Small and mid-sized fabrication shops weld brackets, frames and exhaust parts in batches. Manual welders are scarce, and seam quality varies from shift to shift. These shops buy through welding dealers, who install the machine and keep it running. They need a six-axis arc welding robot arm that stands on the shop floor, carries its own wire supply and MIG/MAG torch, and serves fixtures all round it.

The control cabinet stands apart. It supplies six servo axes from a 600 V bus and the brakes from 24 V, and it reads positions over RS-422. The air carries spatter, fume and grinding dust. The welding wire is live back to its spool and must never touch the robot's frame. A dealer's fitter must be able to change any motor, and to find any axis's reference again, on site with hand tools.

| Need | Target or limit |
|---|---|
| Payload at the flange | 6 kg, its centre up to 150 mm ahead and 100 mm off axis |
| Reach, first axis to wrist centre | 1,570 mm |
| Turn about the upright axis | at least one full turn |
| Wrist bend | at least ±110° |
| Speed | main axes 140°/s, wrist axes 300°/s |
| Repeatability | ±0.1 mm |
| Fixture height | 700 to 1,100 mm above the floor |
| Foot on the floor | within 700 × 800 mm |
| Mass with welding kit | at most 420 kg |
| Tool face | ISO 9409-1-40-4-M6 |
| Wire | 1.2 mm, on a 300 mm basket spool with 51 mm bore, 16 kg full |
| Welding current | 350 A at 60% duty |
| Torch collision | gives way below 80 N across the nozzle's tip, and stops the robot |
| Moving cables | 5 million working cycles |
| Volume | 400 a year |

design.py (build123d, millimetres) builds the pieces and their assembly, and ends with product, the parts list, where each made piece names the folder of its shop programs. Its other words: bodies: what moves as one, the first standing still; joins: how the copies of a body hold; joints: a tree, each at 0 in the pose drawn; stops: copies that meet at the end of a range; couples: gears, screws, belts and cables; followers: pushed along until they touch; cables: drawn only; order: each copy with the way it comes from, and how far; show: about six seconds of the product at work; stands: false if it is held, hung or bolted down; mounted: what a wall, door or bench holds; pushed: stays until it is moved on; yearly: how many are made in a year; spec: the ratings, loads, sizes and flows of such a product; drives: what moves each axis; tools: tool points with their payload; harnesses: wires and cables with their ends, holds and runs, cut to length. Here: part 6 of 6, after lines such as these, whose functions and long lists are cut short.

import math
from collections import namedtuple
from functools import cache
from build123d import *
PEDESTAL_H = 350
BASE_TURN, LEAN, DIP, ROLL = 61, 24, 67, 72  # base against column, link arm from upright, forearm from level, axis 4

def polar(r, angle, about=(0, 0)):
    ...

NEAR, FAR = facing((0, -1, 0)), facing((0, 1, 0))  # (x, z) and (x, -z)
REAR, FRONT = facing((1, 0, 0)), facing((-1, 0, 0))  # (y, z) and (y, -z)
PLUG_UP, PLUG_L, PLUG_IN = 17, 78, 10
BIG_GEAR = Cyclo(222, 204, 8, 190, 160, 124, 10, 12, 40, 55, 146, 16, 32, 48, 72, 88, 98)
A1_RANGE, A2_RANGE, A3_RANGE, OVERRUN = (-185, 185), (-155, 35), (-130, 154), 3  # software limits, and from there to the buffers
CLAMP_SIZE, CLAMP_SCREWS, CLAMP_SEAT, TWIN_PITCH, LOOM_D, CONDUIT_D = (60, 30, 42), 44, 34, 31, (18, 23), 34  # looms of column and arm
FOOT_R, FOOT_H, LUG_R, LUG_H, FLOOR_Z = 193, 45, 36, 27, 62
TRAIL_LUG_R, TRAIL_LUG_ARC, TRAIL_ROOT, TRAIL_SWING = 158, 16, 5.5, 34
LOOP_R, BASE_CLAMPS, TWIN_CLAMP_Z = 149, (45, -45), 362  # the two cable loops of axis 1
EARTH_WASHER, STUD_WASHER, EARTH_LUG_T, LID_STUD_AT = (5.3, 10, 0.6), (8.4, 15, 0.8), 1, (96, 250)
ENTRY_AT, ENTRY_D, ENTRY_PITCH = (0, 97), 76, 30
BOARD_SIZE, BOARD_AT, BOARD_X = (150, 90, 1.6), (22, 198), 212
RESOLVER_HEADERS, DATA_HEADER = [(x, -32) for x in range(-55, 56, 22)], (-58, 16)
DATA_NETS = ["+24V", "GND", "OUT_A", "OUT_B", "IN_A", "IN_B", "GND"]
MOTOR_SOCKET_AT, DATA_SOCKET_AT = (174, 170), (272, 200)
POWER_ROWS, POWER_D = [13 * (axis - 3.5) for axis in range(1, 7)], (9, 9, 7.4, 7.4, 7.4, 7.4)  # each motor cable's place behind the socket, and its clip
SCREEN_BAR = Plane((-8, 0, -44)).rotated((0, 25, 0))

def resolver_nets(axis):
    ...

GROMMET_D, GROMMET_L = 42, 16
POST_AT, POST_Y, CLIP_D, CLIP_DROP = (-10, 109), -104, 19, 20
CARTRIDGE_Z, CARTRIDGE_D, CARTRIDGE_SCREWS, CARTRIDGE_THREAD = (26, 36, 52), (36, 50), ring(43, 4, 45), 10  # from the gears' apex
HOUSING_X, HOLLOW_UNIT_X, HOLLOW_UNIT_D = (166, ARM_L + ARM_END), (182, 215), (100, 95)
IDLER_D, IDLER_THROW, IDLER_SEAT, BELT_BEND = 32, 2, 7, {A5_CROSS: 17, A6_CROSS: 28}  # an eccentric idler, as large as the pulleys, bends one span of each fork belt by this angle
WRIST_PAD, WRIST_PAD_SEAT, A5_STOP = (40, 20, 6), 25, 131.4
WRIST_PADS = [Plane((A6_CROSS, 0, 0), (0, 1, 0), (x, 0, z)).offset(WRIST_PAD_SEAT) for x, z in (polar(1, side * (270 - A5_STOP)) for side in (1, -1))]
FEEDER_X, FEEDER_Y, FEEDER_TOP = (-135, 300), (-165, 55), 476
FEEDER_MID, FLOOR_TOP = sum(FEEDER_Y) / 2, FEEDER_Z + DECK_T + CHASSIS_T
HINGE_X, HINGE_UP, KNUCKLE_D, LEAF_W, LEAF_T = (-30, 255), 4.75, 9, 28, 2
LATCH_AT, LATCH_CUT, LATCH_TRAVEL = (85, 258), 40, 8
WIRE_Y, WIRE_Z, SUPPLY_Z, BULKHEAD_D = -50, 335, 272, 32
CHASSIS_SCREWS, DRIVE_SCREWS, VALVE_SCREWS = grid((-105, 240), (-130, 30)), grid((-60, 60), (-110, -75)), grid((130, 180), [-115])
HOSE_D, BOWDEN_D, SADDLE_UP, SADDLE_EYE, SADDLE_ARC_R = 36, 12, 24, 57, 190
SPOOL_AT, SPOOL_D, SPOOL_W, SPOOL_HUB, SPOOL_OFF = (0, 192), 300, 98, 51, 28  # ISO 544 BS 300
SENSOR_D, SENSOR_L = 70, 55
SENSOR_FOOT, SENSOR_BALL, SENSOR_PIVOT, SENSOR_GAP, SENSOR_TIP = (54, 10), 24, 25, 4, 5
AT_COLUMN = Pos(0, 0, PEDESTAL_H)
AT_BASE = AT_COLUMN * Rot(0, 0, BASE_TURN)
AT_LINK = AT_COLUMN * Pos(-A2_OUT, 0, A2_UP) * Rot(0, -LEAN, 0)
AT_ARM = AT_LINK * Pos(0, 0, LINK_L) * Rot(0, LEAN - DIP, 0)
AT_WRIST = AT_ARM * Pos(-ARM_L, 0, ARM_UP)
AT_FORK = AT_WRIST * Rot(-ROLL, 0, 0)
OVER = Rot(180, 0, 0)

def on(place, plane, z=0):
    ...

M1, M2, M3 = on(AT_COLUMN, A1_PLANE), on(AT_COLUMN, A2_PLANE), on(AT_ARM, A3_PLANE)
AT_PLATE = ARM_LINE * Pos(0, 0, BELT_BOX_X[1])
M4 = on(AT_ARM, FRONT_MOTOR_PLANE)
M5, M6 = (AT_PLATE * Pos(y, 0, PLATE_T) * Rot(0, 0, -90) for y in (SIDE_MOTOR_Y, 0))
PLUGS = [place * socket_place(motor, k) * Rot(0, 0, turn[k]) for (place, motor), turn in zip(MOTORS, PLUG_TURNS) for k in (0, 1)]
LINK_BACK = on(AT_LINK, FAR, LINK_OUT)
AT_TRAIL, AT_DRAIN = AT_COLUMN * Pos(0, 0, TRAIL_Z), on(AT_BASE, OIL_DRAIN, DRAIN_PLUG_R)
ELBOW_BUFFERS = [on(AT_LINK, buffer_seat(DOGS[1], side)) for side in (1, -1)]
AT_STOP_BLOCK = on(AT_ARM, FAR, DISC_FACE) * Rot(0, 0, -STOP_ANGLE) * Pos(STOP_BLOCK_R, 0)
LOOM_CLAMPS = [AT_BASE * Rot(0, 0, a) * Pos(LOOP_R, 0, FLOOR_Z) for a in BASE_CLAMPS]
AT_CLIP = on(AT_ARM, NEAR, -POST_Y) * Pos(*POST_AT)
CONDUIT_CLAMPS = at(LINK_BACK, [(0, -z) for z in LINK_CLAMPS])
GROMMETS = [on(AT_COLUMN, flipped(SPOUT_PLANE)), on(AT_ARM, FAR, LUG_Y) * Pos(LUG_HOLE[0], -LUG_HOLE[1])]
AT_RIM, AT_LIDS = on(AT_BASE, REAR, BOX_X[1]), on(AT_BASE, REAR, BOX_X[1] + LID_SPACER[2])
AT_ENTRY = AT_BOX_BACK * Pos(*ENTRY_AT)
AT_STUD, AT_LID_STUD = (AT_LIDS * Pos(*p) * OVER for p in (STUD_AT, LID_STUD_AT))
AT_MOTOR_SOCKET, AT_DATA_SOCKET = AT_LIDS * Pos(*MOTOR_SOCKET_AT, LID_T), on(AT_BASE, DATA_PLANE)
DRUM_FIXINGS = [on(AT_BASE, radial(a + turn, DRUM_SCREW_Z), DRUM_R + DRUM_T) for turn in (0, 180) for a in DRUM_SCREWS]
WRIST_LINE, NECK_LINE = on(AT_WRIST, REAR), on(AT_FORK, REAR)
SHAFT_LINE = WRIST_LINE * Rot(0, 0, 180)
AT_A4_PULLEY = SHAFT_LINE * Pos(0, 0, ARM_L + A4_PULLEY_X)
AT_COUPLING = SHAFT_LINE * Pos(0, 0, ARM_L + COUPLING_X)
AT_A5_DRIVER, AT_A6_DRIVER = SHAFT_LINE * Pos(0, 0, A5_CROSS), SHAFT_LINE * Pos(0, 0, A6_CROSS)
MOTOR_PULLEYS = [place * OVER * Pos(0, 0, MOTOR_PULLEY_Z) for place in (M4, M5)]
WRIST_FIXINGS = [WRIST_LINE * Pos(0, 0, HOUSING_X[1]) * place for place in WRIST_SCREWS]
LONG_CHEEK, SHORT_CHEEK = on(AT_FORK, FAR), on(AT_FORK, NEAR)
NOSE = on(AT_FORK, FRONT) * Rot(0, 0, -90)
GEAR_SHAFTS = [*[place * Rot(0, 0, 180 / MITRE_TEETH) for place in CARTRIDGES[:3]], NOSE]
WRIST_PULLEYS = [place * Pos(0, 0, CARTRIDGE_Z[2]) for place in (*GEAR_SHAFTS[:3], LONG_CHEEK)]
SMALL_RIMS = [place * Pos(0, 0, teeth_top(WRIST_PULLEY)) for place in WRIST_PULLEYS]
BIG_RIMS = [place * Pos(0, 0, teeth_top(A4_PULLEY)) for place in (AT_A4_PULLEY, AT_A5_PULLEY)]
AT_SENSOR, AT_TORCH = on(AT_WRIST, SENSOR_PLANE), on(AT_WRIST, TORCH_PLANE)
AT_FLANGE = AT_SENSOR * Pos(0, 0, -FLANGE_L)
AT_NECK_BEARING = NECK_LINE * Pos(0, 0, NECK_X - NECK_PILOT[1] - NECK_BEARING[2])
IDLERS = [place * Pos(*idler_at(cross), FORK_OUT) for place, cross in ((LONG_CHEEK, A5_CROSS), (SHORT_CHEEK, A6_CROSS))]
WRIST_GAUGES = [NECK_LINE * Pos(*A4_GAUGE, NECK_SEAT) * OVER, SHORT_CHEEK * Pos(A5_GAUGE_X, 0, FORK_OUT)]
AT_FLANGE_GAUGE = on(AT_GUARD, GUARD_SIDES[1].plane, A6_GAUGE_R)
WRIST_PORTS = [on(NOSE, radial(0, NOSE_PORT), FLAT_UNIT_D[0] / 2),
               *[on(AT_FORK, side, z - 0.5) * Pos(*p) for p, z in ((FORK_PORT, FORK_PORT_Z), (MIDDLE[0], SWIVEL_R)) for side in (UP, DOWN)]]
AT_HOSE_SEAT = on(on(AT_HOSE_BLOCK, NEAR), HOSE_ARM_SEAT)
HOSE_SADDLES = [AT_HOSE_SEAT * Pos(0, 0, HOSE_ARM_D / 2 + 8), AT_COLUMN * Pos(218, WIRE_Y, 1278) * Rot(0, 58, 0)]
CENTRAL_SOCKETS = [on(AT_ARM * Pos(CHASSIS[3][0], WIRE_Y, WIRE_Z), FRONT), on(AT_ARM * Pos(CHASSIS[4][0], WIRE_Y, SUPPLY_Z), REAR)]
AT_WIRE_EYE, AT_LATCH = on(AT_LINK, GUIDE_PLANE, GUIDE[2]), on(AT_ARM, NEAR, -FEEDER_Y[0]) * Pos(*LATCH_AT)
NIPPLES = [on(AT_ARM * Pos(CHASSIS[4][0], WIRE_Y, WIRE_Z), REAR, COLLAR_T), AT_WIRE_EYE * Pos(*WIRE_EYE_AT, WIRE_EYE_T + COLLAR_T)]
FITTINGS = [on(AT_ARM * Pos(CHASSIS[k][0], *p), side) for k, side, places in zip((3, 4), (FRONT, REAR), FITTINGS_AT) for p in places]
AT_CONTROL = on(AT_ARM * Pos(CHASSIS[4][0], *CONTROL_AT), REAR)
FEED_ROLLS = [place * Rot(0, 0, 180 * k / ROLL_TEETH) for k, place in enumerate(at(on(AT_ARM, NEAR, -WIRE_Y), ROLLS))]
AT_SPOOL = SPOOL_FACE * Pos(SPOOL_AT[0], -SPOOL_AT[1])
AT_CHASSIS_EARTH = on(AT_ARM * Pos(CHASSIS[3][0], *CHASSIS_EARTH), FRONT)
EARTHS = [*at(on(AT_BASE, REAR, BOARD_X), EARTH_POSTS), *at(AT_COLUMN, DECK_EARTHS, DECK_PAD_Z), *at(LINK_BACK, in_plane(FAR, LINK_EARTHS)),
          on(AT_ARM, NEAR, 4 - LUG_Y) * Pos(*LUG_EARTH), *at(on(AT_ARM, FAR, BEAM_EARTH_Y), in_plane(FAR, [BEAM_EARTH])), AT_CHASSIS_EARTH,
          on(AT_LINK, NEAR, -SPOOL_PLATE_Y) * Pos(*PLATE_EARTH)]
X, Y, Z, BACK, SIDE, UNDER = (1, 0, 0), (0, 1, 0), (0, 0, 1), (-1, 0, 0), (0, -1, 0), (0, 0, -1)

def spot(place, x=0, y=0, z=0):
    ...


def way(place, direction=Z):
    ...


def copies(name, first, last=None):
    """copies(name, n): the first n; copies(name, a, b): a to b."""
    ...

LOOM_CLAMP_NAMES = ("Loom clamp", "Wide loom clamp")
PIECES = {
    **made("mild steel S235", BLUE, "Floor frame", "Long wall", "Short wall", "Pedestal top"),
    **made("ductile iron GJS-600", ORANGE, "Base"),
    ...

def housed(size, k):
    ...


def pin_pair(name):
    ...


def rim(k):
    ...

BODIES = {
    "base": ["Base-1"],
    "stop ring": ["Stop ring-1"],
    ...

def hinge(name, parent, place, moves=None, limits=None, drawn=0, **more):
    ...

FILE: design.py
# The ranges are those of the bare arm; with the welding kit on, the controller also keeps feeder and torch off the column and the pedestal.
# Axes 1, 2, 3 and 5 meet buffers just beyond them; axes 4 and 6 turn without end.
# Each gauge stands over its notch at 0, -90, 90, 0, 0 and 0 degrees.
JOINTS = [
    hinge("A1", "base", M1 * Pos(0, 0, -BIG_GEAR.flange), "column", A1_RANGE, -BASE_TURN),
    hinge("A2", "column", on(AT_LINK, NEAR), "link arm", A2_RANGE, LEAN - 90),
    hinge("A3", "link arm", on(AT_ARM, NEAR), "arm", A3_RANGE, 90 + DIP - LEAN),
    hinge("A4", "arm", WRIST_LINE * Pos(0, 0, HOLLOW_UNIT_X[0]), "fork", (-350, 350), -ROLL),
    hinge("A5", "fork", LONG_CHEEK, "swivel", (-130, 130)),
    hinge("A6", "swivel", AT_FLANGE, "flange", (-350, 350), -ROLL),
    hinge("A1 rotor", "column", M1), hinge("A2 rotor", "column", M2), hinge("A3 rotor", "arm", M3),
    hinge("A4 tube", "arm", AT_A4_PULLEY), hinge("A4 rotor", "arm", MOTOR_PULLEYS[0]),
    hinge("A5 input", "fork", WRIST_PULLEYS[3]), hinge("A5 cross shaft", "fork", WRIST_PULLEYS[0]), hinge("A5 tube", "fork", AT_NECK_BEARING), hinge("A5 rotor", "arm", M5),
    hinge("A6 input", "swivel", NOSE * Pos(0, 0, CARTRIDGE_Z[1])), hinge("A6 centre shaft", "swivel", WRIST_PULLEYS[2]), hinge("A6 cross shaft", "fork", WRIST_PULLEYS[1]),
    hinge("A6 rod", "fork", AT_A6_DRIVER),
    {**hinge("torch", "flange", AT_SENSOR * Pos(0, 0, SENSOR_PIVOT), holds_by=["Shock sensor-1", "Sensor head-1"]),
     "type": "ball", "range": {move: [-SENSOR_TIP, SENSOR_TIP] for move in ("tilt", "lean")} | {"turn": [-3, 3]}},
    hinge("stop ring", "column", AT_TRAIL * Pos(0, 0, 4), limits=(-TRAIL_SWING, TRAIL_SWING)),
    *[hinge(f"A{k + 4} idler", "fork", place * Pos(0, 0, IDLER_SEAT), holds_by=[f"Idler hub-{k}", f"Idler roller-{k}"]) for k, place in enumerate(IDLERS, 1)],
    *[hinge(f"feed roll {k}", "arm", place) for k, place in enumerate(FEED_ROLLS, 1)],
    hinge("spool", "link arm", AT_SPOOL * Pos(0, 0, SPOOL_OFF), holds_by=["Spool axle-1", "Spool hub-1"]),
    hinge("feeder door", "arm", on(AT_ARM * Pos(sum(HINGE_X) / 2, FEEDER_MID, FEEDER_TOP + HINGE_UP), FRONT), limits=(0, 180), after={"latch": LATCH_TRAVEL},
          holds_by=["Cover leaf-1", "Door leaf-1"]),
    {"name": "latch", "type": "slide", "on": "feeder door", "moves": "latch", "at": spot(AT_LATCH, z=-7), "axis": way(AT_LATCH, Y), "range": [0, LATCH_TRAVEL],
     "holds_by": ["Latch-1", "Latch slide-1"]},  # the latch's own spring keeps it shut
]


def end_stops(joint, beyond, *pairs):
    low, high = next(j["range"] for j in JOINTS if j["name"] == joint)
    return [{"joint": joint, "at": end, "between": pair} for end, pair in zip((high + beyond, low - beyond), pairs)]


STOPS = [*end_stops("stop ring", 0, *[["Stop ring-1", buffer] for buffer in copies("Block buffer", 2)]),
         *end_stops("A2", OVERRUN, *[[buffer, "Column-1"] for buffer in copies("Buffer", 2)]),
         *end_stops("A3", OVERRUN, *[[buffer, "Stop block-1"] for buffer in copies("Elbow buffer", 2)[::-1]]),
         *end_stops("A5", A5_STOP - 130, *[["Swivel housing-1", pad] for pad in copies("Wrist pad", 2)])]


def couple(follows, drive, a, b, **how):
    return {"follows": follows, "drive": drive, "between": [a, b], **how}


# Each wrist train is listed with the other two axes at rest; turning axis 4 or 5 also turns the motors of the axes beyond it
COUPLES = [
    couple("A1 rotor", "A1", "Big input gear-1", "Pillar carrier-1", ratio=-121, unit=True),
    couple("A2 rotor", "A2", "Big input gear-2", "Big reducer carrier-1", ratio=121, unit=True),
    couple("A3 rotor", "A3", "Mid input gear-1", "Mid reducer carrier-1", ratio=-121, unit=True),
    couple("A4 tube", "A4", "A4 wave generator-1", "Hollow unit output-1", ratio=-50, unit=True),
    couple("A4 rotor", "A4 tube", "Motor pulley-1", "A4 pulley-1", belt="Motor belt-1"),
    couple("A5 input", "A5", "A5 wave generator-1", "Swivel unit output-1", ratio=-80, unit=True),
    couple("A5 cross shaft", "A5 input", "Wrist pulley-1", "Wrist pulley-4", belt="A5 belt-1"),
    couple("A5 tube", "A5 cross shaft", "Hollow mitre gear-1", "Mitre gear-1", ratio=-1),
    couple("A5 rotor", "A5 tube", "A5 motor pulley-1", "A5 pulley-1", belt="A5 motor belt-1"),
    couple("A6 input", "A6", "A6 wave generator-1", "Flat unit output-1", ratio=-50, unit=True),
    couple("A6 centre shaft", "A6 input", "Mitre gear-3", "Mitre gear-4", ratio=-1),
    couple("A6 cross shaft", "A6 centre shaft", "Wrist pulley-2", "Wrist pulley-3", belt="A6 belt-1"),
    couple("A6 rod", "A6 cross shaft", "Mitre gear-5", "Mitre gear-2", ratio=-1),
    couple("feed roll 2", "feed roll 1", "Feed roll-2", "Feed roll-1", ratio=-1),
]


def servo_drive(joint, size, k, rated, peak, speed, **more):
    return {"joint": joint, "by": [f"{size} motor stator-{k}", f"{size} motor rotor-{k}"], "rated": rated, "peak": peak, "speed": speed, "brake": True, **more}


# The motor of axis 6 turns with axis 5 as well as with axis 4
DRIVES = [servo_drive("A1", "Big", 1, 780, 1960, 156), servo_drive("A2", "Big", 2, 780, 1960, 156), servo_drive("A3", "Mid", 1, 410, 1020, 156),
          servo_drive("A4", "Small", 1, 50, 120, 343), servo_drive("A5", "Small", 2, 24, 51, 362, **{"with": "A4"}), servo_drive("A6", "Small", 3, 17, 39, 659, **{"with": "A4"}),
          {"joint": "feed roll 1", "by": ["Wire drive-1", "Feed roll-1"], "rated": 3, "peak": 6, "speed": 1200}]


def put(names, place=None, side=Z, travel=60):
    return {"put": [names] if isinstance(names, str) else names, **({"from": way(place, side), "travel": travel} if place else {})}


def each(name, places, travel=60, first=1):
    """Copies that each go in along their own axis."""
    return [put(f"{name}-{k}", place, Z, travel) for k, place in enumerate(places, first)]


def group(name, *steps_aside):
    return {"group": name, "steps": list(steps_aside)}


def bearing(name, k=1):
    return [f"{name} bearing inner-{k}", f"{name} bearing outer-{k}"]


def rim_steps(k, place):
    return [put(rim(k)[0], place), put(rim(k)[1:], place)]


def reducer_group(axis, place, unit, case_ring, *on_face):
    return group(f"{axis} reducer", put(unit), put(case_ring, place), put(list(on_face), place, UNDER))


def main_motor_steps(n, size, k, place):
    """The motor slides in on two guide studs in its screw holes, so that its gear meets the seal centred."""
    return [put(f"{size} input seal-{k}", place, Z, 150),
            group(f"A{n} motor", put([*housed(size, k), f"{size} motor rotor-{k}"]), put(f"{size} input gear-{k}", place, UNDER),
                  put(f"Seal washer-{n}", place, UNDER), put(f"Gear screw-{n}", place, UNDER)),
            put(copies("Oil plug", 2 * n - 1, 2 * n), place, Z, 150), put(f"@A{n} motor", place, Z, 200), put(copies(f"{size} motor screw", 4 * k - 3, 4 * k), place, Z, 240)]


def cartridge_steps(k, *before_screws):
    """The first bearing is pressed on the bare shaft, the second with a sleeve that bears on both of its rings."""
    place = GEAR_SHAFTS[k - 1]
    return [group(f"gear shaft {k}", put(f"Gear shaft-{k}"), put(bearing("Shaft", 2 * k), place)),
            group(f"cartridge {k}", put(f"Cartridge-{k}"), put(f"Shaft seal-{k}", place, UNDER), put(f"@gear shaft {k}", place), put(bearing("Shaft", 2 * k - 1), place, UNDER),
                  put(f"Mitre gear-{k}", place, UNDER), put(f"Gear pin-{k}", place, X)),
            put(f"@cartridge {k}", place, Z, 80), *before_screws, put(copies("Cartridge screw", 4 * k - 3, 4 * k), place)]


def wrist_motor(k, place, hub, hub_place):
    return group(f"A{k + 3} motor", put([*housed("Small", k), f"Small motor rotor-{k}"]), put(hub, place, UNDER), put(f"Hub set screw-{k}", hub_place, BACK))


def slide_steps(k, place):
    return [put(f"Nut plate-{k}", place, UNDER), put(copies("Slide screw", 4 * k - 3, 4 * k), place, Z, 190)]


def nipple_steps(k):
    place = NIPPLES[k - 1]
    return [put(f"Nipple bush-{2 * k - 1}", place), put(f"Nipple-{k}", place), put(f"Nipple bush-{2 * k}", place, UNDER), put(f"Nipple nut-{k}", place, UNDER)]


def earth_steps(first, last=None, travel=40):
    return [put(copies(name, first, last or first), EARTHS[first - 1], Z, travel) for name in ("Earth lock washer", "Earth screw")]


ORDER = [
    put("Floor frame-1"), put(copies("Long wall", 2), AT_BASE), put(copies("Short wall", 2), AT_BASE, Z, 340), put("Pedestal top-1", AT_BASE),
    put(pin_pair("Foot"), AT_BASE), put("Base-1", AT_BASE), put(copies("Foot washer", 3), AT_BASE), put(copies("Foot bolt", 3), AT_BASE, Z, 90),
    put(["Loom clamp-1", "Wide loom clamp-1"], AT_BASE), put(copies("Clamp screw", 4), AT_BASE),
    put("Drain plug-1", AT_DRAIN), put("Carrier pin-1", AT_BASE), put(pin_pair("Box"), AT_LIDS),
    put("Stop ring-1", AT_TRAIL),
    reducer_group("A1", M1, ["Pillar case-1", "Pillar carrier-1"], "Big case ring-1", "Pillar ring-1"), put("@A1 reducer", M1), put(copies("Pillar bolt", 6), M1, Z, 110),
    group("column", put("Column-1"), put("Twin clamp-1", M1, UNDER), put("Clamp screw-9", M1, UNDER, 80), put(["Lifting eye-1", "Gauge cartridge-1", "Deck plug-1"], M1, Z, 80),
          put(["Shoulder gauge-1", *copies("Gauge screw", 2)], M2, Z, 100), put("Deck grommet-1", GROMMETS[0], UNDER), put(copies("Block buffer", 2), M1, UNDER), put(copies("Buffer screw", 2), M1, UNDER)),
    put("@column", M1, Z, 120), put(copies("Column screw", 16), M1, Z, 200),
    reducer_group("A2", M2, ["Big reducer case-1", "Big reducer carrier-1"], "Big case ring-2", "Centre ring-1", "Carrier pin-2"),
    put("@A2 reducer", M2, UNDER, 100), put(copies("Case screw", 16), M2, UNDER),
    *main_motor_steps(1, "Big", 1, M1), *main_motor_steps(2, "Big", 2, M2),
    group("link arm", put("Link arm-1"), put(copies("Buffer", 2), AT_LINK, SIDE), put(copies("Buffer screw", 3, 4), AT_LINK, SIDE), *each("Elbow buffer", ELBOW_BUFFERS),
          put("Link saddle-1", AT_LINK, SIDE, 130), put(copies("Saddle washer", 4), AT_LINK, SIDE), put(copies("Saddle screw", 4), AT_LINK, SIDE)),
    put("@link arm", LINK_BACK), *[put(copies(name, 12), LINK_BACK, Z, 130) for name in ("Link washer", "Link screw")],
    reducer_group("A3", M3, ["Mid reducer case-1", "Mid reducer carrier-1"], "Mid case ring-1", "Centre ring-2", "Carrier pin-3"),
    group("arm", put("Arm-1"), put("@A3 reducer", M3, UNDER), put(copies("Case screw", 17, 32), M3, UNDER),
          put("Stop pin-1", AT_STOP_BLOCK), put("Stop block-1", AT_STOP_BLOCK), put(copies("Stop screw", 2), AT_STOP_BLOCK),
          put(["Gauge cartridge-2", *copies("Gauge screw", 3, 4), "Elbow grommet-1"], M3, Z, 80), put(bearing("Pulley", 3), AT_ARM, X, 70), put(bearing("Pulley"), AT_ARM, X)),
    put("@arm", M3), *[put(copies(name, 13, 24), LINK_BACK, Z, 130) for name in ("Link washer", "Link screw")],
    put(["Shoulder cap-1", "Elbow cap-1"], LINK_BACK), put(copies("Head cap screw", 12), LINK_BACK),
    *main_motor_steps(3, "Mid", 1, M3),
    group("A5 tube", put("A5 tube-1"), put("Needle bearing-1", SHAFT_LINE, Z, 70)),
    # Each 10 mm shaft enters its seal from the back, cone first, with tape over its pin hole
    group("wrist shafts", put("Hollow mitre gear-1"), put("Rod seal-1", SHAFT_LINE), put(bearing("Gear"), SHAFT_LINE, UNDER), put(bearing("Neck"), SHAFT_LINE),
          put("@A5 tube", SHAFT_LINE), put("A6 rod-1", SHAFT_LINE, Z, 630), put("Rod spacer-2", SHAFT_LINE, UNDER, 80), put("Mitre gear-5", SHAFT_LINE, UNDER),
          put("Gear pin-5", SHAFT_LINE, X), put("Rod spacer-1", SHAFT_LINE, UNDER), put(bearing("Rod"), SHAFT_LINE, UNDER)),
    group("A4 unit", put(["Hollow unit case-1", "Hollow unit output-1", "A4 wave generator-1"]), put("Neck seal-1", SHAFT_LINE, UNDER),
          put("Wrist housing-1", SHAFT_LINE, Z, 100), put([*copies("Hollow unit screw", 6), "Wrist pin-1"], SHAFT_LINE), put("Wrist seal-1", SHAFT_LINE, UNDER), put("A4 tube-1", SHAFT_LINE)),
    group("A5 unit", put(["Swivel unit case-1", "Swivel unit output-1", "A5 wave generator-1", *bearing("Input"), *bearing("Tail")])),
    group("wrist", put("Fork-1"), *each("Wrist pad", [on(AT_FORK, plane) for plane in WRIST_PADS]),
          *each("Wrist gauge", WRIST_GAUGES, 100), put("@wrist shafts", SHAFT_LINE, Z, 120), put("Neck ring-1", SHAFT_LINE, Z, 560),
          put("@A4 unit", SHAFT_LINE, Z, 560), put(copies("Hollow unit screw", 7, 12), SHAFT_LINE, UNDER, 100),
          *cartridge_steps(1), *cartridge_steps(2), group("swivel", put("Swivel housing-1"), put("Output pin-1", LONG_CHEEK), put("Swivel ring-1", LONG_CHEEK)), put("@swivel", NOSE, Z, 100),
          put("@A5 unit", LONG_CHEEK), put(copies("Flat unit screw", 8), LONG_CHEEK), put(copies("Swivel screw", 6), SHORT_CHEEK, Z, 100),
          *cartridge_steps(3, put(bearing("Swivel"), SHORT_CHEEK), put(copies("Bearing washer", 2), SHORT_CHEEK)), *cartridge_steps(4),
          put(["Flat unit case-1", "Flat unit output-1", "A6 wave generator-1"], NOSE), put("Gear set screw-1", NOSE, X), *each("Grease plug", WRIST_PORTS),
          put("Guard ring-1", NOSE), put(copies("Guard screw", 8), NOSE),
          group("flange", put("Tool flange-1"), put("Output pin-2", NOSE, UNDER), put("Tool pin-1", NOSE)), put("@flange", NOSE), put(copies("Flange screw", 8), NOSE),
          put("Flange gauge-1", AT_FLANGE_GAUGE), *each("Wrist pulley", WRIST_PULLEYS), put("A5 belt-1", LONG_CHEEK), put("A6 belt-1", SHORT_CHEEK),
          *[step for k, place in enumerate(SMALL_RIMS, 1) for step in rim_steps(k, place)],
          *[put([f"Idler hub-{k}", f"Idler roller-{k}"], place) for k, place in enumerate(IDLERS, 1)], *each("Idler screw", IDLERS),
          put("Long cover-1", LONG_CHEEK), put(copies("Cover screw", 8), LONG_CHEEK),
          put("Short cover-1", SHORT_CHEEK), put(copies("Cover screw", 9, 16), SHORT_CHEEK)),
    put("@wrist", SHAFT_LINE, UNDER, 480), *each("Wrist screw", WRIST_FIXINGS, 150),
    group("A4 pulley", put("A4 pulley-1"), put(bearing("Hub"), SHAFT_LINE)), put("@A4 pulley", SHAFT_LINE, Z, 70),
    wrist_motor(1, M4, "Motor pulley-1", MOTOR_PULLEYS[0]), {"put": ["@A4 motor"], "path": [way(M4, (0, 0, 45)), way(AT_ARM, (0, 0, 200))]}, *slide_steps(1, M4),
    put("Motor belt-1", SHAFT_LINE), *rim_steps(5, BIG_RIMS[0]),
    wrist_motor(2, M5, "A5 motor pulley-1", MOTOR_PULLEYS[1]),
    group("motor plate", put("Motor plate-1"), put("Breather-1", AT_PLATE, BACK), put(bearing("Pulley", 2), AT_PLATE, UNDER), put("A5 pulley-1", AT_PLATE, UNDER),
          put("@A5 motor", M5), *slide_steps(2, M5), put("A5 motor belt-1", AT_PLATE, UNDER), *rim_steps(6, BIG_RIMS[1])),
    put(pin_pair("Plate"), AT_PLATE), put("@motor plate", AT_PLATE), put(copies("Plate screw", 6), AT_PLATE),
    wrist_motor(3, M6, "Coupling-1", AT_COUPLING), put("@A6 motor", M6), put(copies("Small motor screw", 4), M6, Z, 190), put("Port plug-1", SHAFT_LINE, X),
    put(copies("Conduit clamp", 2), LINK_BACK), put(copies("Clamp screw", 5, 8), LINK_BACK), put("Cable clip-1", AT_CLIP), put("Clip screw-1", AT_CLIP),
    put("Rear drum shell-1", AT_BASE, X, 260), *[put(f"Drum screw-{k}", place, Z, 20) for k, place in enumerate(DRUM_FIXINGS[:4], 1)],
    group("box", put("Connection box-1"), put(pin_pair("Bracket"), AT_LIDS, UNDER)), put("@box", AT_LIDS), put(copies("Box screw", 3), AT_LIDS, Z, 170),
    {"put": ["Notch bracket-1"], "path": [way(AT_BASE, move) for move in ((-4.5, 0, 0), (0, 0, -18), (0, -200, 0))]}, put(copies("Bracket screw", 2), AT_LIDS, Z, 170),
    put("Resolver board-1", AT_LIDS, Z, 140), put(copies("Board screw", 6), AT_LIDS, Z, 140),
    put("Entry seal-1", AT_LIDS, Z, 160), *earth_steps(1, 4, 160), *earth_steps(5, 6), *earth_steps(7, 9), *earth_steps(10), *earth_steps(11),
    put("Box gasket-1", AT_LIDS), put(copies("Lid spacer", 8), AT_LIDS),
    put("Data socket-1", AT_DATA_SOCKET), put(copies("Socket screw", 5, 8), AT_DATA_SOCKET),
    group("socket panel", put("Socket panel-1"), put(copies("Panel nut", 4), AT_LIDS, UNDER), put(["Motor socket-1", "Screen clamp-1"], AT_LIDS), put(copies("Socket screw", 4), AT_LIDS),
          put("Earth stud-1", AT_STUD), put("Stud lock washer-1", AT_LIDS), *each("Earth nut", [AT_LIDS] * 2)),
    put("@socket panel", AT_LIDS), put(copies("Lid screw", 5, 8), AT_LIDS),

    *[put(f"Motor plug-{k}", place, Z, 14) for k, place in enumerate(PLUGS, 1)],
    put("Front drum shell-1", AT_BASE, BACK, 260), *[put(f"Drum screw-{k}", place, Z, 20) for k, place in enumerate(DRUM_FIXINGS[4:], 5)],
    group("lid", put("Box lid-1"), put("Earth lock washer-14", AT_LID_STUD), put("Lid stud-1", AT_LID_STUD), put("Lid nut-1", AT_LIDS)),
    put("@lid", AT_LIDS), put(copies("Lid screw", 4), AT_LIDS), put("Lid cap-1", AT_LIDS), put("Data hood-1", AT_DATA_SOCKET),
    put(["Shock sensor-1", "Sensor head-1"], AT_SENSOR), put(copies("Sensor screw", 4), AT_SENSOR, Z, 80),
    group("torch", put("Torch body-1"), put("Torch sleeve-1", AT_TORCH)),
    put("Torch holder-1", AT_TORCH, BACK), put(copies("Holder screw", 2), AT_TORCH, BACK), put("@torch", AT_TORCH, UNDER), put("Holder screw-3", AT_TORCH, SIDE),
    put("Torch neck-1", AT_TORCH),
    put("Feeder deck-1", AT_ARM), put(copies("Deck screw", 4), AT_ARM),
    put("Hose block-1", AT_ARM, X), put(copies("Feeder screw", 3, 4), AT_ARM), put("Hose arm-1", AT_ARM, X), put(copies("Hose arm set screw", 2), AT_ARM, UNDER),
    put("Hose saddle-1", AT_HOSE_SEAT), put("Hose saddle screw-1", AT_HOSE_SEAT, UNDER), put("Hose saddle-2", HOSE_SADDLES[1]),
    group("chassis", put("Feeder chassis-1"), put(copies("Chassis nut", 4), AT_ARM, UNDER, 10), put("Chassis nut-5", AT_CHASSIS_EARTH, UNDER, 10), *earth_steps(12),
          *[step for k, place in enumerate(CENTRAL_SOCKETS, 1) for step in (put(f"Central socket-{k}", place), put(f"Socket nut-{k}", place, UNDER))],
          *nipple_steps(1), put("Control socket-1", AT_CONTROL), put("Control nut-1", AT_CONTROL, UNDER),
          *each("Hose fitting", FITTINGS), *each("Nipple nut", [place * OVER for place in FITTINGS], first=3)),
    put("@chassis", AT_ARM), put(copies("Chassis screw", 4), AT_ARM), put("Drive insulator-1", AT_ARM, SIDE, 220),
    put("Wire drive-1", AT_ARM, SIDE, 220), group("feed rolls", put("Feed roll-1"), put("Feed roll-2", AT_ARM)), put("@feed rolls", AT_ARM, SIDE, 140),
    put(copies("Drive bush", 4), AT_ARM), put(copies("Drive screw", 4), AT_ARM),
    put("Gas valve-1", AT_ARM), put(copies("Feeder screw", 2), AT_ARM),
    put("Latch keeper-1", AT_ARM), put(copies("Keeper screw", 2), AT_ARM), put("Guide tube-1", CENTRAL_SOCKETS[0], Z, 80),
    put("Torch plug-1", CENTRAL_SOCKETS[0]), put("Hose plug-1", CENTRAL_SOCKETS[1]), put("Control plug-1", AT_CONTROL),
    group("cover", put("Feeder cover-1"), put(copies("Hinge nut", 3), AT_ARM, UNDER, 10)), put("@cover", AT_ARM, Y, 130),
    put(copies("Feeder cover screw", 4), AT_ARM), put(copies("Feeder cover screw", 5, 6), AT_ARM, Y, 20),
    group("door", put("Feeder door-1"), put(copies("Hinge nut", 4, 6), AT_ARM, UNDER, 10),
          {**put(["Latch-1", "Latch slide-1"], AT_ARM, SIDE), "turn": {"at": spot(AT_LATCH, y=-LATCH_CUT / 2 - 3), "axis": way(AT_LATCH, X), "angle": 80}},
          put(["Door leaf-1", "Cover leaf-1"], AT_ARM), put(copies("Hinge screw", 4, 6), AT_ARM)),
    put("@door", AT_ARM, Z, 280), put(copies("Hinge screw", 3), AT_ARM),
    group("spool plate", put("Spool plate-1"), put("Wire guide-1", AT_SPOOL, UNDER), put(copies("Guide screw", 2), AT_SPOOL),
          put("Wire eye-1", AT_WIRE_EYE), put(copies("Guide screw", 3, 4), AT_WIRE_EYE), *nipple_steps(2),
          put(["Spool axle-1", "Spool hub-1"], AT_SPOOL), put(copies("Hub screw", 2), AT_SPOOL), *earth_steps(13)),
    put("@spool plate", AT_SPOOL), {"put": copies("Wing screw", 2), "path": [way(AT_LINK, (0, -20, 0)), way(AT_LINK, (-200, 0, 0))]}, put(copies("Wing screw", 3, 4), AT_SPOOL, UNDER),
    put("Spool-1", AT_SPOOL, Z, 130), put("Hub nut-1", AT_SPOOL),
]


def seated(name, k, shaft, housing):
    return [[f"{name} bearing inner-{k}", shaft, "press"], [f"{name} bearing outer-{k}", housing, "press"]]


# Screws in turning parts are set with thread locker; cartridges, wrist plugs, fork covers, head caps and motor plate with liquid sealant. Neither is listed
# The gear rooms of fork and swivel run in oil: each has a plug above and one below, a lip seal on every shaft and an O-ring against its reducer.
# They are filled to two thirds and have no vent, as the wrist works in any position: 40 K of warming gives 0.2 bar, and the seals hold 0.5.
JOINS = [
    *[[wall, end, "weld"] for wall in copies("Long wall", 2) + copies("Short wall", 2) for end in ("Floor frame-1", "Pedestal top-1")],  # MAG fillet welds
    *[[a, b, "weld"] for a in copies("Long wall", 2) for b in copies("Short wall", 2)],
    *[[pin, host, "press"] for name, host in (("Foot", "Pedestal top-1"), ("Box", "Base-1"), ("Bracket", "Connection box-1"), ("Plate", "Arm-1")) for pin in pin_pair(name)],
    *[[nut, "Socket panel-1", "press"] for nut in copies("Panel nut", 4)], *[[nut, "Feeder chassis-1", "press"] for nut in copies("Chassis nut", 5)],
    *[[f"Hinge nut-{k}", "Feeder cover-1" if k <= 3 else "Feeder door-1", "press"] for k in range(1, 7)],
    *[[seal, "Column-1", "press"] for seal in copies("Big input seal", 2)], ["Mid input seal-1", "Arm-1", "press"], ["Wrist seal-1", "Wrist housing-1", "press"],
    *seated("Pulley", 1, "A4 pulley-1", "Arm-1"), *seated("Pulley", 2, "A5 pulley-1", "Motor plate-1"), *seated("Neck", 1, "Hollow mitre gear-1", "Fork-1"),
    *seated("Rod", 1, "A6 rod-1", "Fork-1"), *seated("Swivel", 1, "Cartridge-3", "Fork-1"),
    *[join for k in range(1, 9) for join in seated("Shaft", k, f"Gear shaft-{(k + 1) // 2}", f"Cartridge-{(k + 1) // 2}")],
    *seated("Pulley", 3, "A4 pulley-1", "Arm-1"), *seated("Input", 1, "A5 wave generator-1", "Swivel unit case-1"), *seated("Tail", 1, "A5 wave generator-1", "Swivel unit output-1"),
    ["Hub bearing outer-1", "A4 pulley-1", "press"], *seated("Gear", 1, "A6 rod-1", "Hollow mitre gear-1"), ["Needle bearing-1", "A5 tube-1", "press"],
    ["A4 tube-1", "A4 wave generator-1", "glue"], ["A5 tube-1", "Hollow mitre gear-1", "glue"],  # retaining compound in the front splines; the rear ones slide
    *[[f"Shaft seal-{k}", f"Cartridge-{k}", "press"] for k in range(1, 5)], ["Neck seal-1", "Hollow unit output-1", "press"], ["Rod seal-1", "Hollow mitre gear-1", "press"],
    *[[f"{pin} pin-{k}", host, "press"] for pin, hosts in (
        ("Gear", [*copies("Gear shaft", 4), "A6 rod-1"]), ("Carrier", ["Base-1", "Big reducer carrier-1", "Mid reducer carrier-1"]), ("Stop", ["Arm-1"]),
        ("Wrist", ["Wrist housing-1"]), ("Output", ["Swivel housing-1", "Tool flange-1"]), ("Tool", ["Tool flange-1"])) for k, host in enumerate(hosts, 1)],
    *[[pad, "Fork-1", "glue"] for pad in copies("Wrist pad", 2)],
    ["Lid cap-1", "Box lid-1", "snap"], ["Torch sleeve-1", "Torch body-1", "glue"],
    ["Entry seal-1", "Connection box-1", "press"],
    ["Port plug-1", "Arm-1", "press"], ["Data hood-1", "Data socket-1", "press"], ["Latch-1", "Feeder door-1", "snap"], ["Torch holder-1", "Torch sleeve-1", "clamp"],
]

# The controller stands in a cabinet of its own, with the six drive amplifiers, the brake output and the stop circuit that cuts them.
# Motor socket: U, V, W and PE of each motor from its amplifier (600 V bus; 6, 6, 3.5 and 3 x 1.6 A), and 24 V, 0.8 A for each brake.
# The cabinet fuses every rail. The earth contact goes to a screw of its own in the connection box, and through its bare face to the base.
# From the box, 10 mm2 bonds the earth stud, the column, the link arm with its spool plate, the arm and the feeder, and 4 mm2 the lid: one lug and one serrated washer to a screw.
# Motor screens are clamped in the plugs and in the motor socket's frame. Resolver screens are clamped in the plugs, and their drain wires go through the board's screen bar to the box.
# Each motor's thermal protector comes down the fourth pair of its resolver cable; the board reports an open one, and the controller then stops the drives.
# Data socket: 24 V, 0.5 A and two RS-422 pairs for the resolver board, whose six converters are read together 8000 times a second.
# Rear central socket: gas and welding current. Control socket: 42 V, 2.4 A for the wire drive, 24 V, 0.3 A for the gas valve, and the crash loop.
# The shock sensor's contact opens the stop circuit: through the torch lead's control pair, the front central socket's two pins and the control socket.
POWER_CABLES = {1: (1, 6), 2: (1, 6), 3: (0.5, 3.5), 4: (0.5, 1.6), 5: (0.5, 1.6), 6: (0.5, 1.6)}  # axis: mm2, amps
DRUM_LOOPS = (950, 975)  # free length of each loom in the drum
BOX_TAILS = {1: (198, 205), 2: (185, 220), 3: (188, 240), 4: (208, 250), 5: (218, 268), 6: (223, 290)}  # axis: free lengths of resolver and motor cable
SCREEN_TAIL = 34  # from a screen clip to its contacts


def hold(place, point, along, **how):
    return {**how, "at": spot(place, *point), "along": way(place, tuple(Vector(along).normalized()))}


def clamp_hold(name, places, k):
    return hold(places[k - 1], (0, 0, CLAMP_SIZE[2] / 2), Y, by=f"{name}-{k}")


def terminal(copy, by, place, point, out, row=None, **more):
    return {"on": copy, "by": by, "at": spot(place, *point), "out": way(place, out), **({"row": way(place, row)} if row else {}), **more}


def past(place, *points):
    return [spot(place, *p) for p in points]


def axis_ends(axis):
    stator = ("Big motor stator-1", "Big motor stator-2", "Mid motor stator-1", *copies("Small motor stator", 3))[axis - 1]
    power, resolver = (terminal(stator, plug, PLUGS[k - 1], (PLUG_L, 0, PLUG_UP), X, drawn=f"Motor plug-{k}", fitted_in_place=True, keyed="insert coding and lead length")
                       for k, plug in ((2 * axis - 1, "M23 6"), (2 * axis, "M23 12")))
    return {f"XM{axis}": power, f"XP{axis}": resolver, f"J{axis}": {"board": "Resolver board-1", "ref": f"J{axis}", "keyed": "numbered sleeve"},
            f"X{axis}": terminal("Motor socket-1", "ferrule", AT_MOTOR_SOCKET, (0, POWER_ROWS[axis - 1], -6), UNDER, X, pitch=5, amps=16, fitted_in_place=True)}


def axis_cables(axis):
    mm2, amps = POWER_CABLES[axis]
    power = [(f"U{axis}", "black", amps), (f"V{axis}", "brown", amps), ("PE", "green-yellow", 0), ("BRAKE+", "red", 0.8), ("BRAKE-", "blue", 0.8), (f"W{axis}", "grey", amps)]
    signals = [(net, colour, 0.02) for net, colour in zip(resolver_nets(axis), ("white", "brown", "green", "yellow", "grey", "pink", "red", "blue", "black"))]
    return [{**kind, "from": f"{start}{axis}", "to": f"{end}{axis}", "cores": [[net, str(pin), str(pin), *rest] for pin, (net, *rest) in enumerate(cores, 1)]}
            for kind, start, end, cores in (({"kind": f"6x{mm2} screened robot cable 600 V"}, "X", "XM", power),
                                            ({"kind": "9x0.14 screened robot cable, four twisted pairs and drain wire", "d": 5.4}, "J", "XP", signals))]


def earth_lug(k, out):
    return terminal(f"Earth screw-{k}", "ring M5", EARTHS[k - 1], (0, 0, EARTH_WASHER[2]), out, Z)


def bond(start="a", end="b", mm2=10):
    return ["PE", f"{start}.1", f"{end}.1", f"{mm2} mm2 green-yellow flex"]


def loom(name, axes, k, side, holds, runs, lugs=()):
    """The cables of some axes: from the connection box through their rolling loop in the drum; side 1 runs out anticlockwise; lugs: the ends of its earth wires, in pairs."""
    r = LOOP_R + side * TWIN_PITCH / 2
    start, turn, end = BASE_CLAMPS[k - 1], side * 145 - BASE_TURN / 2, -BASE_TURN
    low, high = FLOOR_Z + CLAMP_SIZE[2] / 2, TWIN_CLAMP_Z - CLAMP_SIZE[2] / 2
    loop = [((start + turn) / 2, low), (turn, low), *[(turn + side * a, (low + high) / 2 + z) for a, z in ((34, -90), (48, -10), (34, 70))],
            *[(turn + (end - turn) * share, high - 30 * (1 - share)) for share in (0, 0.25, 0.5, 0.75)]]
    in_box = [run for axis in axes for run in (
        [f"J{axis}", BOX_TAILS[axis][0], *past(AT_BASE, (280, (BOARD_AT[0] + RESOLVER_HEADERS[axis - 1][0] + 15 * side) / 2, 135)), "box"],
        [f"X{axis}", SCREEN_TAIL, f"screen {axis}", BOX_TAILS[axis][1], "box"])]
    screens = {f"screen {axis}": hold(on(AT_MOTOR_SOCKET, SCREEN_BAR), (0, POWER_ROWS[axis - 1], 0), Z, by="Screen clamp-1") for axis in axes}
    earths = {f"PE{n}": earth_lug(n, out) for n, out in lugs}
    return {"name": name, "after": "Motor plug-12", "ends": {key: end for axis in axes for key, end in axis_ends(axis).items()} | earths,
            "holds": {"box": hold(AT_ENTRY, (side * ENTRY_PITCH / 2, 0, 4), Z, by="Entry seal-1"), "foot": clamp_hold(LOOM_CLAMP_NAMES[k - 1], [LOOM_CLAMPS[k - 1]], 1),
                      "deck": hold(AT_COLUMN, (r, 0, high), Y, by="Twin clamp-1"), **screens, **holds},
            "runs": [*in_box, {"via": ["box", 137, "foot", DRUM_LOOPS[k - 1], *past(AT_BASE, *[(*polar(r, a), z) for a, z in loop]), "deck"], "cover": "sleeve"}, *runs],
            "cables": [cable for axis in axes for cable in axis_cables(axis)], "wires": [bond(*pair) for pair in zip([*earths][::2], [*earths][1::2])]}


def lead(name, start, end, route, after="Feeder screw-2", **conductors):
    return {"name": name, "after": after, "ends": {"a": start, "b": end}, "runs": [["a", *route, "b"]], **conductors}


VALVE_PORTS = [(x, VALVE_SCREWS[0][1], FLOOR_TOP + 30) for x in (140, 170)]
CRASH_CORES = [["CRASH+", "1", "1", "brown", 0.02], ["CRASH-", "2", "2", "blue", 0.02]]
HARNESSES = [
    loom("Column loom", (1, 2), 1, 1, {"hood": hold(AT_COLUMN, (-80, -155, 484), (-8, 1, 5))},
         [{"via": ["deck", 380, *past(AT_COLUMN, (120, -100, 365), (30, -155, 415)), "hood"], "cover": "sleeve"},
          ["hood", 205, *past(AT_COLUMN, (-150, -125, 555)), "XM1"], ["hood", 270, *past(AT_COLUMN, (-165, -130, 580)), "XP1"], ["hood", 180, "XM2"], ["hood", 185, "XP2"]]),
    loom("Arm loom", (3, 4, 5, 6), 2, -1,
         {"spout": hold(GROMMETS[0], (0, 0, GROMMET_L / 2), Z, by="Deck grommet-1"), "elbow": hold(GROMMETS[1], (0, 0, GROMMET_L / 2), Z, by="Elbow grommet-1"),
          "shoulder": clamp_hold("Conduit clamp", CONDUIT_CLAMPS, 1), "link": clamp_hold("Conduit clamp", CONDUIT_CLAMPS, 2),
          "deck tee": hold(GROMMETS[0], (0, 0, -22), Z), "link tee": hold(CONDUIT_CLAMPS[1], (0, -30, CLAMP_SIZE[2] / 2), Y),
          "clip": hold(AT_CLIP, (0, -CLIP_DROP, -CLIP_D / 2 - 1), X, by="Cable clip-1")},
         [{"via": ["deck", 335, *past(AT_COLUMN, (102, 100, 358), (15, 162, 390)), "spout"], "cover": "sleeve"},
          {"via": ["spout", 30, "deck tee", 428, *past(AT_COLUMN, (-160, 182, 545), (-260, 188, 650)), "shoulder", 256, "link"], "cover": "conduit 26"},
          {"via": ["link", 30, "link tee", 670, *past(AT_LINK, (0, 250, 540), (-50, 340, 640)), *past(AT_ARM, (-130, 290, 45), (-148, 150, 52)), "elbow"], "cover": "sleeve"},
          ["elbow", 125, "XM3"], ["elbow", 200, "XP3"], {"via": ["elbow", 220, "clip"], "cover": "braid"},
          ["clip", 205, *past(AT_ARM, (75, -130, 92)), "XM4"], ["clip", 255, *past(AT_ARM, (40, -135, 92), (20, -195, 140)), "XP4"],
          *[["clip", length, end] for end, length in (("XM5", 150), ("XP5", 238), ("XM6", 180), ("XP6", 238))],
          ["PE4", 150, "box"], ["deck tee", 90, "PE5"], ["deck tee", 95, "PE6"], ["link tee", 82, "PE7"], ["link tee", 82, "PE8"], {"via": ["elbow", 125, *past(AT_ARM, (-170, -10, 75)), "PE10"], "cover": "sleeve"}],
         [(4, Y), (5, X), (6, X), (7, Y), (8, Y), (10, BACK)]),
    {"name": "Data lead", "after": "Motor plug-12", "runs": [{"via": ["board", 90, "socket"], "cover": "twisted"}],
     "ends": {"board": {"board": "Resolver board-1", "ref": "J7"}, "socket": terminal("Data socket-1", "ferrule", AT_DATA_SOCKET, (0, 15, -6), UNDER, Y, pitch=5)},
     "wires": [[net, f"board.{pin}", f"socket.{pin}", f"AWG22 {colour}", amps]
               for pin, (net, colour, amps) in enumerate(zip(DATA_NETS, ("red", "black", "white", "brown", "grey", "violet", "blue"), (0.5, 0.5, *[0.05] * 5)), 1)]},
    lead("Earth lead", terminal("Motor socket-1", "ferrule", AT_MOTOR_SOCKET, (8, -39, -6), UNDER), earth_lug(1, Y), [150], "Motor plug-12", wires=[bond(mm2=4)]),
    lead("Stud lead", earth_lug(2, SIDE), terminal("Earth stud-1", "ring M8", AT_STUD, (0, 0, 0), SIDE, Z), [190], "Motor plug-12", wires=[bond()]),
    lead("Lid lead", earth_lug(3, BACK), terminal("Lid stud-1", "ring M5", AT_LID_STUD, (0, 0, EARTH_WASHER[2]), BACK, Z), [260], "Motor plug-12", wires=[bond(mm2=4)]),
    lead("Feeder bond", earth_lug(11, SIDE), earth_lug(12, (*polar(1, 30), 0)), [105], wires=[bond()]),  # its lug points past the cover's edge
    lead("Spool bond", earth_lug(9, Y), earth_lug(13, Y), [75], "Wing screw-4", wires=[bond()]),
    lead("Drive lead", terminal("Control socket-1", "solder", AT_CONTROL, (0, 0, -16), UNDER, Y, pitch=4),
         terminal("Wire drive-1", "lead", AT_ARM, (150, WIRE_Y + 55, WIRE_Z - 25), X, Z, pitch=4), [145],
         wires=[["FEED+", "a.1", "b.1", "0.75 mm2 red", 2.4], ["FEED-", "a.2", "b.2", "0.75 mm2 black", 2.4]]),
    lead("Valve lead", terminal("Control socket-1", "solder", AT_CONTROL, (-5, 0, -16), UNDER, Y, pitch=4),
         terminal("Gas valve-1", "lead", AT_ARM, (169, VALVE_SCREWS[0][1], FLOOR_TOP + 58), X, Z, pitch=4), [185],
         wires=[["GAS+", "a.1", "b.1", "0.5 mm2 brown", 0.3], ["GAS-", "a.2", "b.2", "0.5 mm2 blue", 0.3]]),
    lead("Sensor lead", terminal("Sensor head-1", "lead", AT_SENSOR, (0, SENSOR_D / 2, SENSOR_PIVOT), Y, Z, pitch=3),
         terminal("Torch body-1", "solder", AT_TORCH, (0, -17.5, -50), SIDE, Z, pitch=3), [175], "Torch neck-1",
         cables=[{"kind": "2x0.25 spatter-proof PUR cable", "from": "a", "to": "b", "cores": CRASH_CORES}]),
    lead("Crash lead", terminal("Central socket-1", "solder", CENTRAL_SOCKETS[0], (11, 0, -16), UNDER, Y, pitch=4), terminal("Control socket-1", "solder", AT_CONTROL, (5, 0, -16), UNDER, Y, pitch=4),
         [455, *past(AT_ARM, (-50, -12, 262), (160, 0, 255))], cables=[{"kind": "2x0.25 PUR cable", "from": "a", "to": "b", "cores": CRASH_CORES}]),
    *[lead(name, *[terminal(f"Hose fitting-{n}", "fitting", FITTINGS[n - 1], (0, 0, -14), UNDER) for n in (k, k + 3)], [length, *past(AT_ARM, *route)],
           cables=[{"kind": "PU hose 6x4", "d": 6, "from": "a", "to": "b"}])
      for k, (name, length, *route) in enumerate((("Air line", 445, (0, -62, 270), (120, -62, 300)), ("Coolant flow", 435, (0, 6, 255), (150, 14, 258)),
                                                  ("Coolant return", 435, (0, 32, 255), (150, 36, 258))), 1)],
    lead("Welding lead", terminal("Central socket-2", "screw", CENTRAL_SOCKETS[1], (0, 9, -16), UNDER), terminal("Central socket-1", "screw", CENTRAL_SOCKETS[0], (-9, 0, -16), UNDER),
         [425, *past(AT_ARM, (120, -80, 320), (-40, -88, 335))], wires=[["WELD", "a.1", "b.1", "70 mm2 black silicone flex", 270]]),  # 350 A at 60% duty
    lead("Gas inlet", terminal("Central socket-2", "fitting", CENTRAL_SOCKETS[1], (0, -10, -16), UNDER), terminal("Gas valve-1", "fitting", AT_ARM, VALVE_PORTS[1], X), [140],
         cables=[{"kind": "PU hose 6x4", "d": 6, "from": "a", "to": "b"}]),
    lead("Gas outlet", terminal("Gas valve-1", "fitting", AT_ARM, VALVE_PORTS[0], BACK), terminal("Central socket-1", "fitting", CENTRAL_SOCKETS[0], (0, 10, -16), UNDER),
         [290, *past(AT_ARM, (0, -90, 270))], cables=[{"kind": "PU hose 6x4", "d": 6, "from": "a", "to": "b"}]),
]


def led(body, place, points):
    """Points (x, y, z, way in x, way in y, way in z) that a hose passes."""
    return [[body, spot(place, *p[:3]), way(place, tuple(Vector(*p[3:]).normalized()))] for p in points]


BRANCH_END = (-365, WIRE_Y, 228)
HOSE_TIE = on(AT_COLUMN, Plane((-109, WIRE_Y, 1499), (-1, 0, -1), (1, 0, -1)))
HOSES = [
    {"d": HOSE_D, "finish": "black rubber", "through": [  # hose package from the welding set; the saddle that is clamped on it takes the hall's spring balancer
        *led("arm", CENTRAL_SOCKETS[1], [(0, 0, 60, *Z)]), *led("arm", HOSE_SADDLES[0], [(0, 0, SADDLE_UP, *X)]),
        *led("base", HOSE_TIE, [(0, 0, 0, *Z)]), *led("base", AT_COLUMN, [(60, WIRE_Y, 1380, 3, 0, -1)]), *led("base", HOSE_SADDLES[1], [(0, 0, SADDLE_UP, *X)]),
        *led("base", AT_COLUMN, [(280, WIRE_Y, 854, 1, 0, -12), (385, WIRE_Y, 195, 1, 0, -9), (450, WIRE_Y, -250, 1, 0, -5), (560, 0, 20 - PEDESTAL_H, 2, 1, 0)])]},
    {"d": BOWDEN_D, "finish": "dark grey plastic", "through": [  # Bowden conduit for the welding wire
        *led("link arm", NIPPLES[1], [(0, 0, 30, *Z)]), *led("link arm", AT_COLUMN, [(-1, 150, 1228, 0, -2, 6)]), *led("base", AT_COLUMN, [(-105, -15, 1510, -2, -0.3, 3)]),
        *led("arm", HOSE_SADDLES[0], [(0, 0, SADDLE_EYE, *BACK)]), *led("arm", NIPPLES[0], [(0, 0, 30, *UNDER)])]},
    {"d": 3, "finish": "green plastic", "through": led("base", HOSE_TIE, [  # the cord that ties the conduit to the hose package
        (-21, 0, 0, *SIDE), (0, -21, 0, *X), (21, 0, 0, *Y), (0, 45, 0, *BACK), (-21, 0, 3, *SIDE)])},
    {"d": 26, "finish": "black rubber", "through": [  # torch lead with its Bowden liner; its loop beside the wrist is the slack for axes 4 to 6
        *led("arm", CENTRAL_SOCKETS[0], [(0, 0, 232, *Z)]), *led("arm", AT_WRIST, [(145, 80, 70, -1, 3, -5)]),
        *led("fork", AT_WRIST, [(70, 130, -65, -3, 1, -1), (-5, 215, 10, 1, 0, 3), (90, 85, 110, 1, -3, 1)]), *led("torch", AT_TORCH, [(0, 0, -205, *Z)])]},
    {"d": 16, "finish": "black rubber", "through": led("arm", AT_ARM, [(-311, WIRE_Y, WIRE_Z - 21, *UNDER), (*BRANCH_END, -1, 0, -2)])},  # the torch plug's branch for air and coolant
    *[{"d": 6, "finish": "black rubber", "through": [
        *led("arm", place, [(0, 0, 18, *Z)]), *led("arm", AT_ARM, [(-290, y, 222, -3, 0, -1), (*BRANCH_END, 0, -1, 1)])]} for place, y in zip(FITTINGS[:3], (-25, -5, 15))],
    {"d": 4, "finish": "black rubber", "through": [  # the control pair beside the torch lead
        *led("arm", CENTRAL_SOCKETS[0], [(0, -12, 232, *Z)]), *led("arm", AT_ARM, [(-458, -20, 290, -1, 1, -2)]), *led("arm", AT_WRIST, [(145, 80, 70, 0, 1, -1)])]},
    *[{"d": d, "finish": "black rubber", "through": [  # air, coolant and control cable leave the hose package
        *led("arm", place, [(0, 0, z, *Z)]), *led("arm", AT_ARM, loop), *led("arm", CENTRAL_SOCKETS[1], [(0, 0, 70, *into)])]}
      for d, place, z, loop, into in ((5, FITTINGS[3], 18, [(352, WIRE_Y + 20, 355, *UNDER)], SIDE), (6, FITTINGS[4], 18, [], BACK), (6, FITTINGS[5], 18, [], BACK),
                                      (9, AT_CONTROL, 60, [(395, -12, SUPPLY_Z, *SIDE)], BACK))],
    {"d": 18, "finish": "black rubber", "through": [  # lead to the cabinet
        *led("base", AT_DATA_SOCKET, [(0, -77, 66, *SIDE), (8, -440, 66, *SIDE), (110, 10 - PEDESTAL_H - DATA_SOCKET_AT[1], 66, *X)])]},
]

product = {
    "name": "Six-axis arc welding robot",
    "yearly": 400,
    "pieces": PIECES,
    "bodies": BODIES,
    "joins": JOINS,
    "joints": JOINTS,
    "couples": COUPLES,
    "stops": STOPS,
    "followers": [{"joint": "stop ring", "between": ["Stop ring-1", "Base-1"], "pushed": True}],
    "drives": DRIVES,
    "tools": [{"on": "Tool flange-1", "at": spot(AT_SENSOR), "payload_kg": 6}],
    "harnesses": HARNESSES,
    "cables": HOSES,
    "order": ORDER,
    "show": [{"move": {"A1": 18, "A2": 12, "A3": -32, "A4": 72, "A5": 65, "A6": 20}, "seconds": 1.5},
             {"move": {"A2": 22, "A3": -34, "A5": -65, "A6": -10}, "seconds": 1.2},
             {"move": {"A1": -14, "A2": 24, "A3": -38, "A4": 55, "A5": -50, "A6": 15, "feed roll 1": 1440, "spool": 240}, "seconds": 2.5, "steady": True},
             {"move": {"A1": 0, "A2": 0, "A3": 0, "A4": 0, "A5": 0, "A6": 0}, "seconds": 1.3}],
    "stands": False,
    "mounted": ["Floor frame-1"],
    "spec": {"grams": 235000 + 110000 + 25000,  # the robot, and estimates for pedestal and welding equipment
             "mates": [["Tool flange-1", "PCD 40"]],
             "loads": [{"on": "Tool flange-1", "newtons": 60}, {"on": "Feeder deck-1", "newtons": 100}, {"on": "Spool axle-1", "newtons": 160}],  # payload, arm load, full spool
             "flows": [{"of": "shielding gas", "bar": 4, "in": spot(AT_ARM * Pos(-2, 0, 0), *VALVE_PORTS[1]), "out": spot(AT_ARM * Pos(2, 0, 0), *VALVE_PORTS[0]), "bore": 2}]},
}
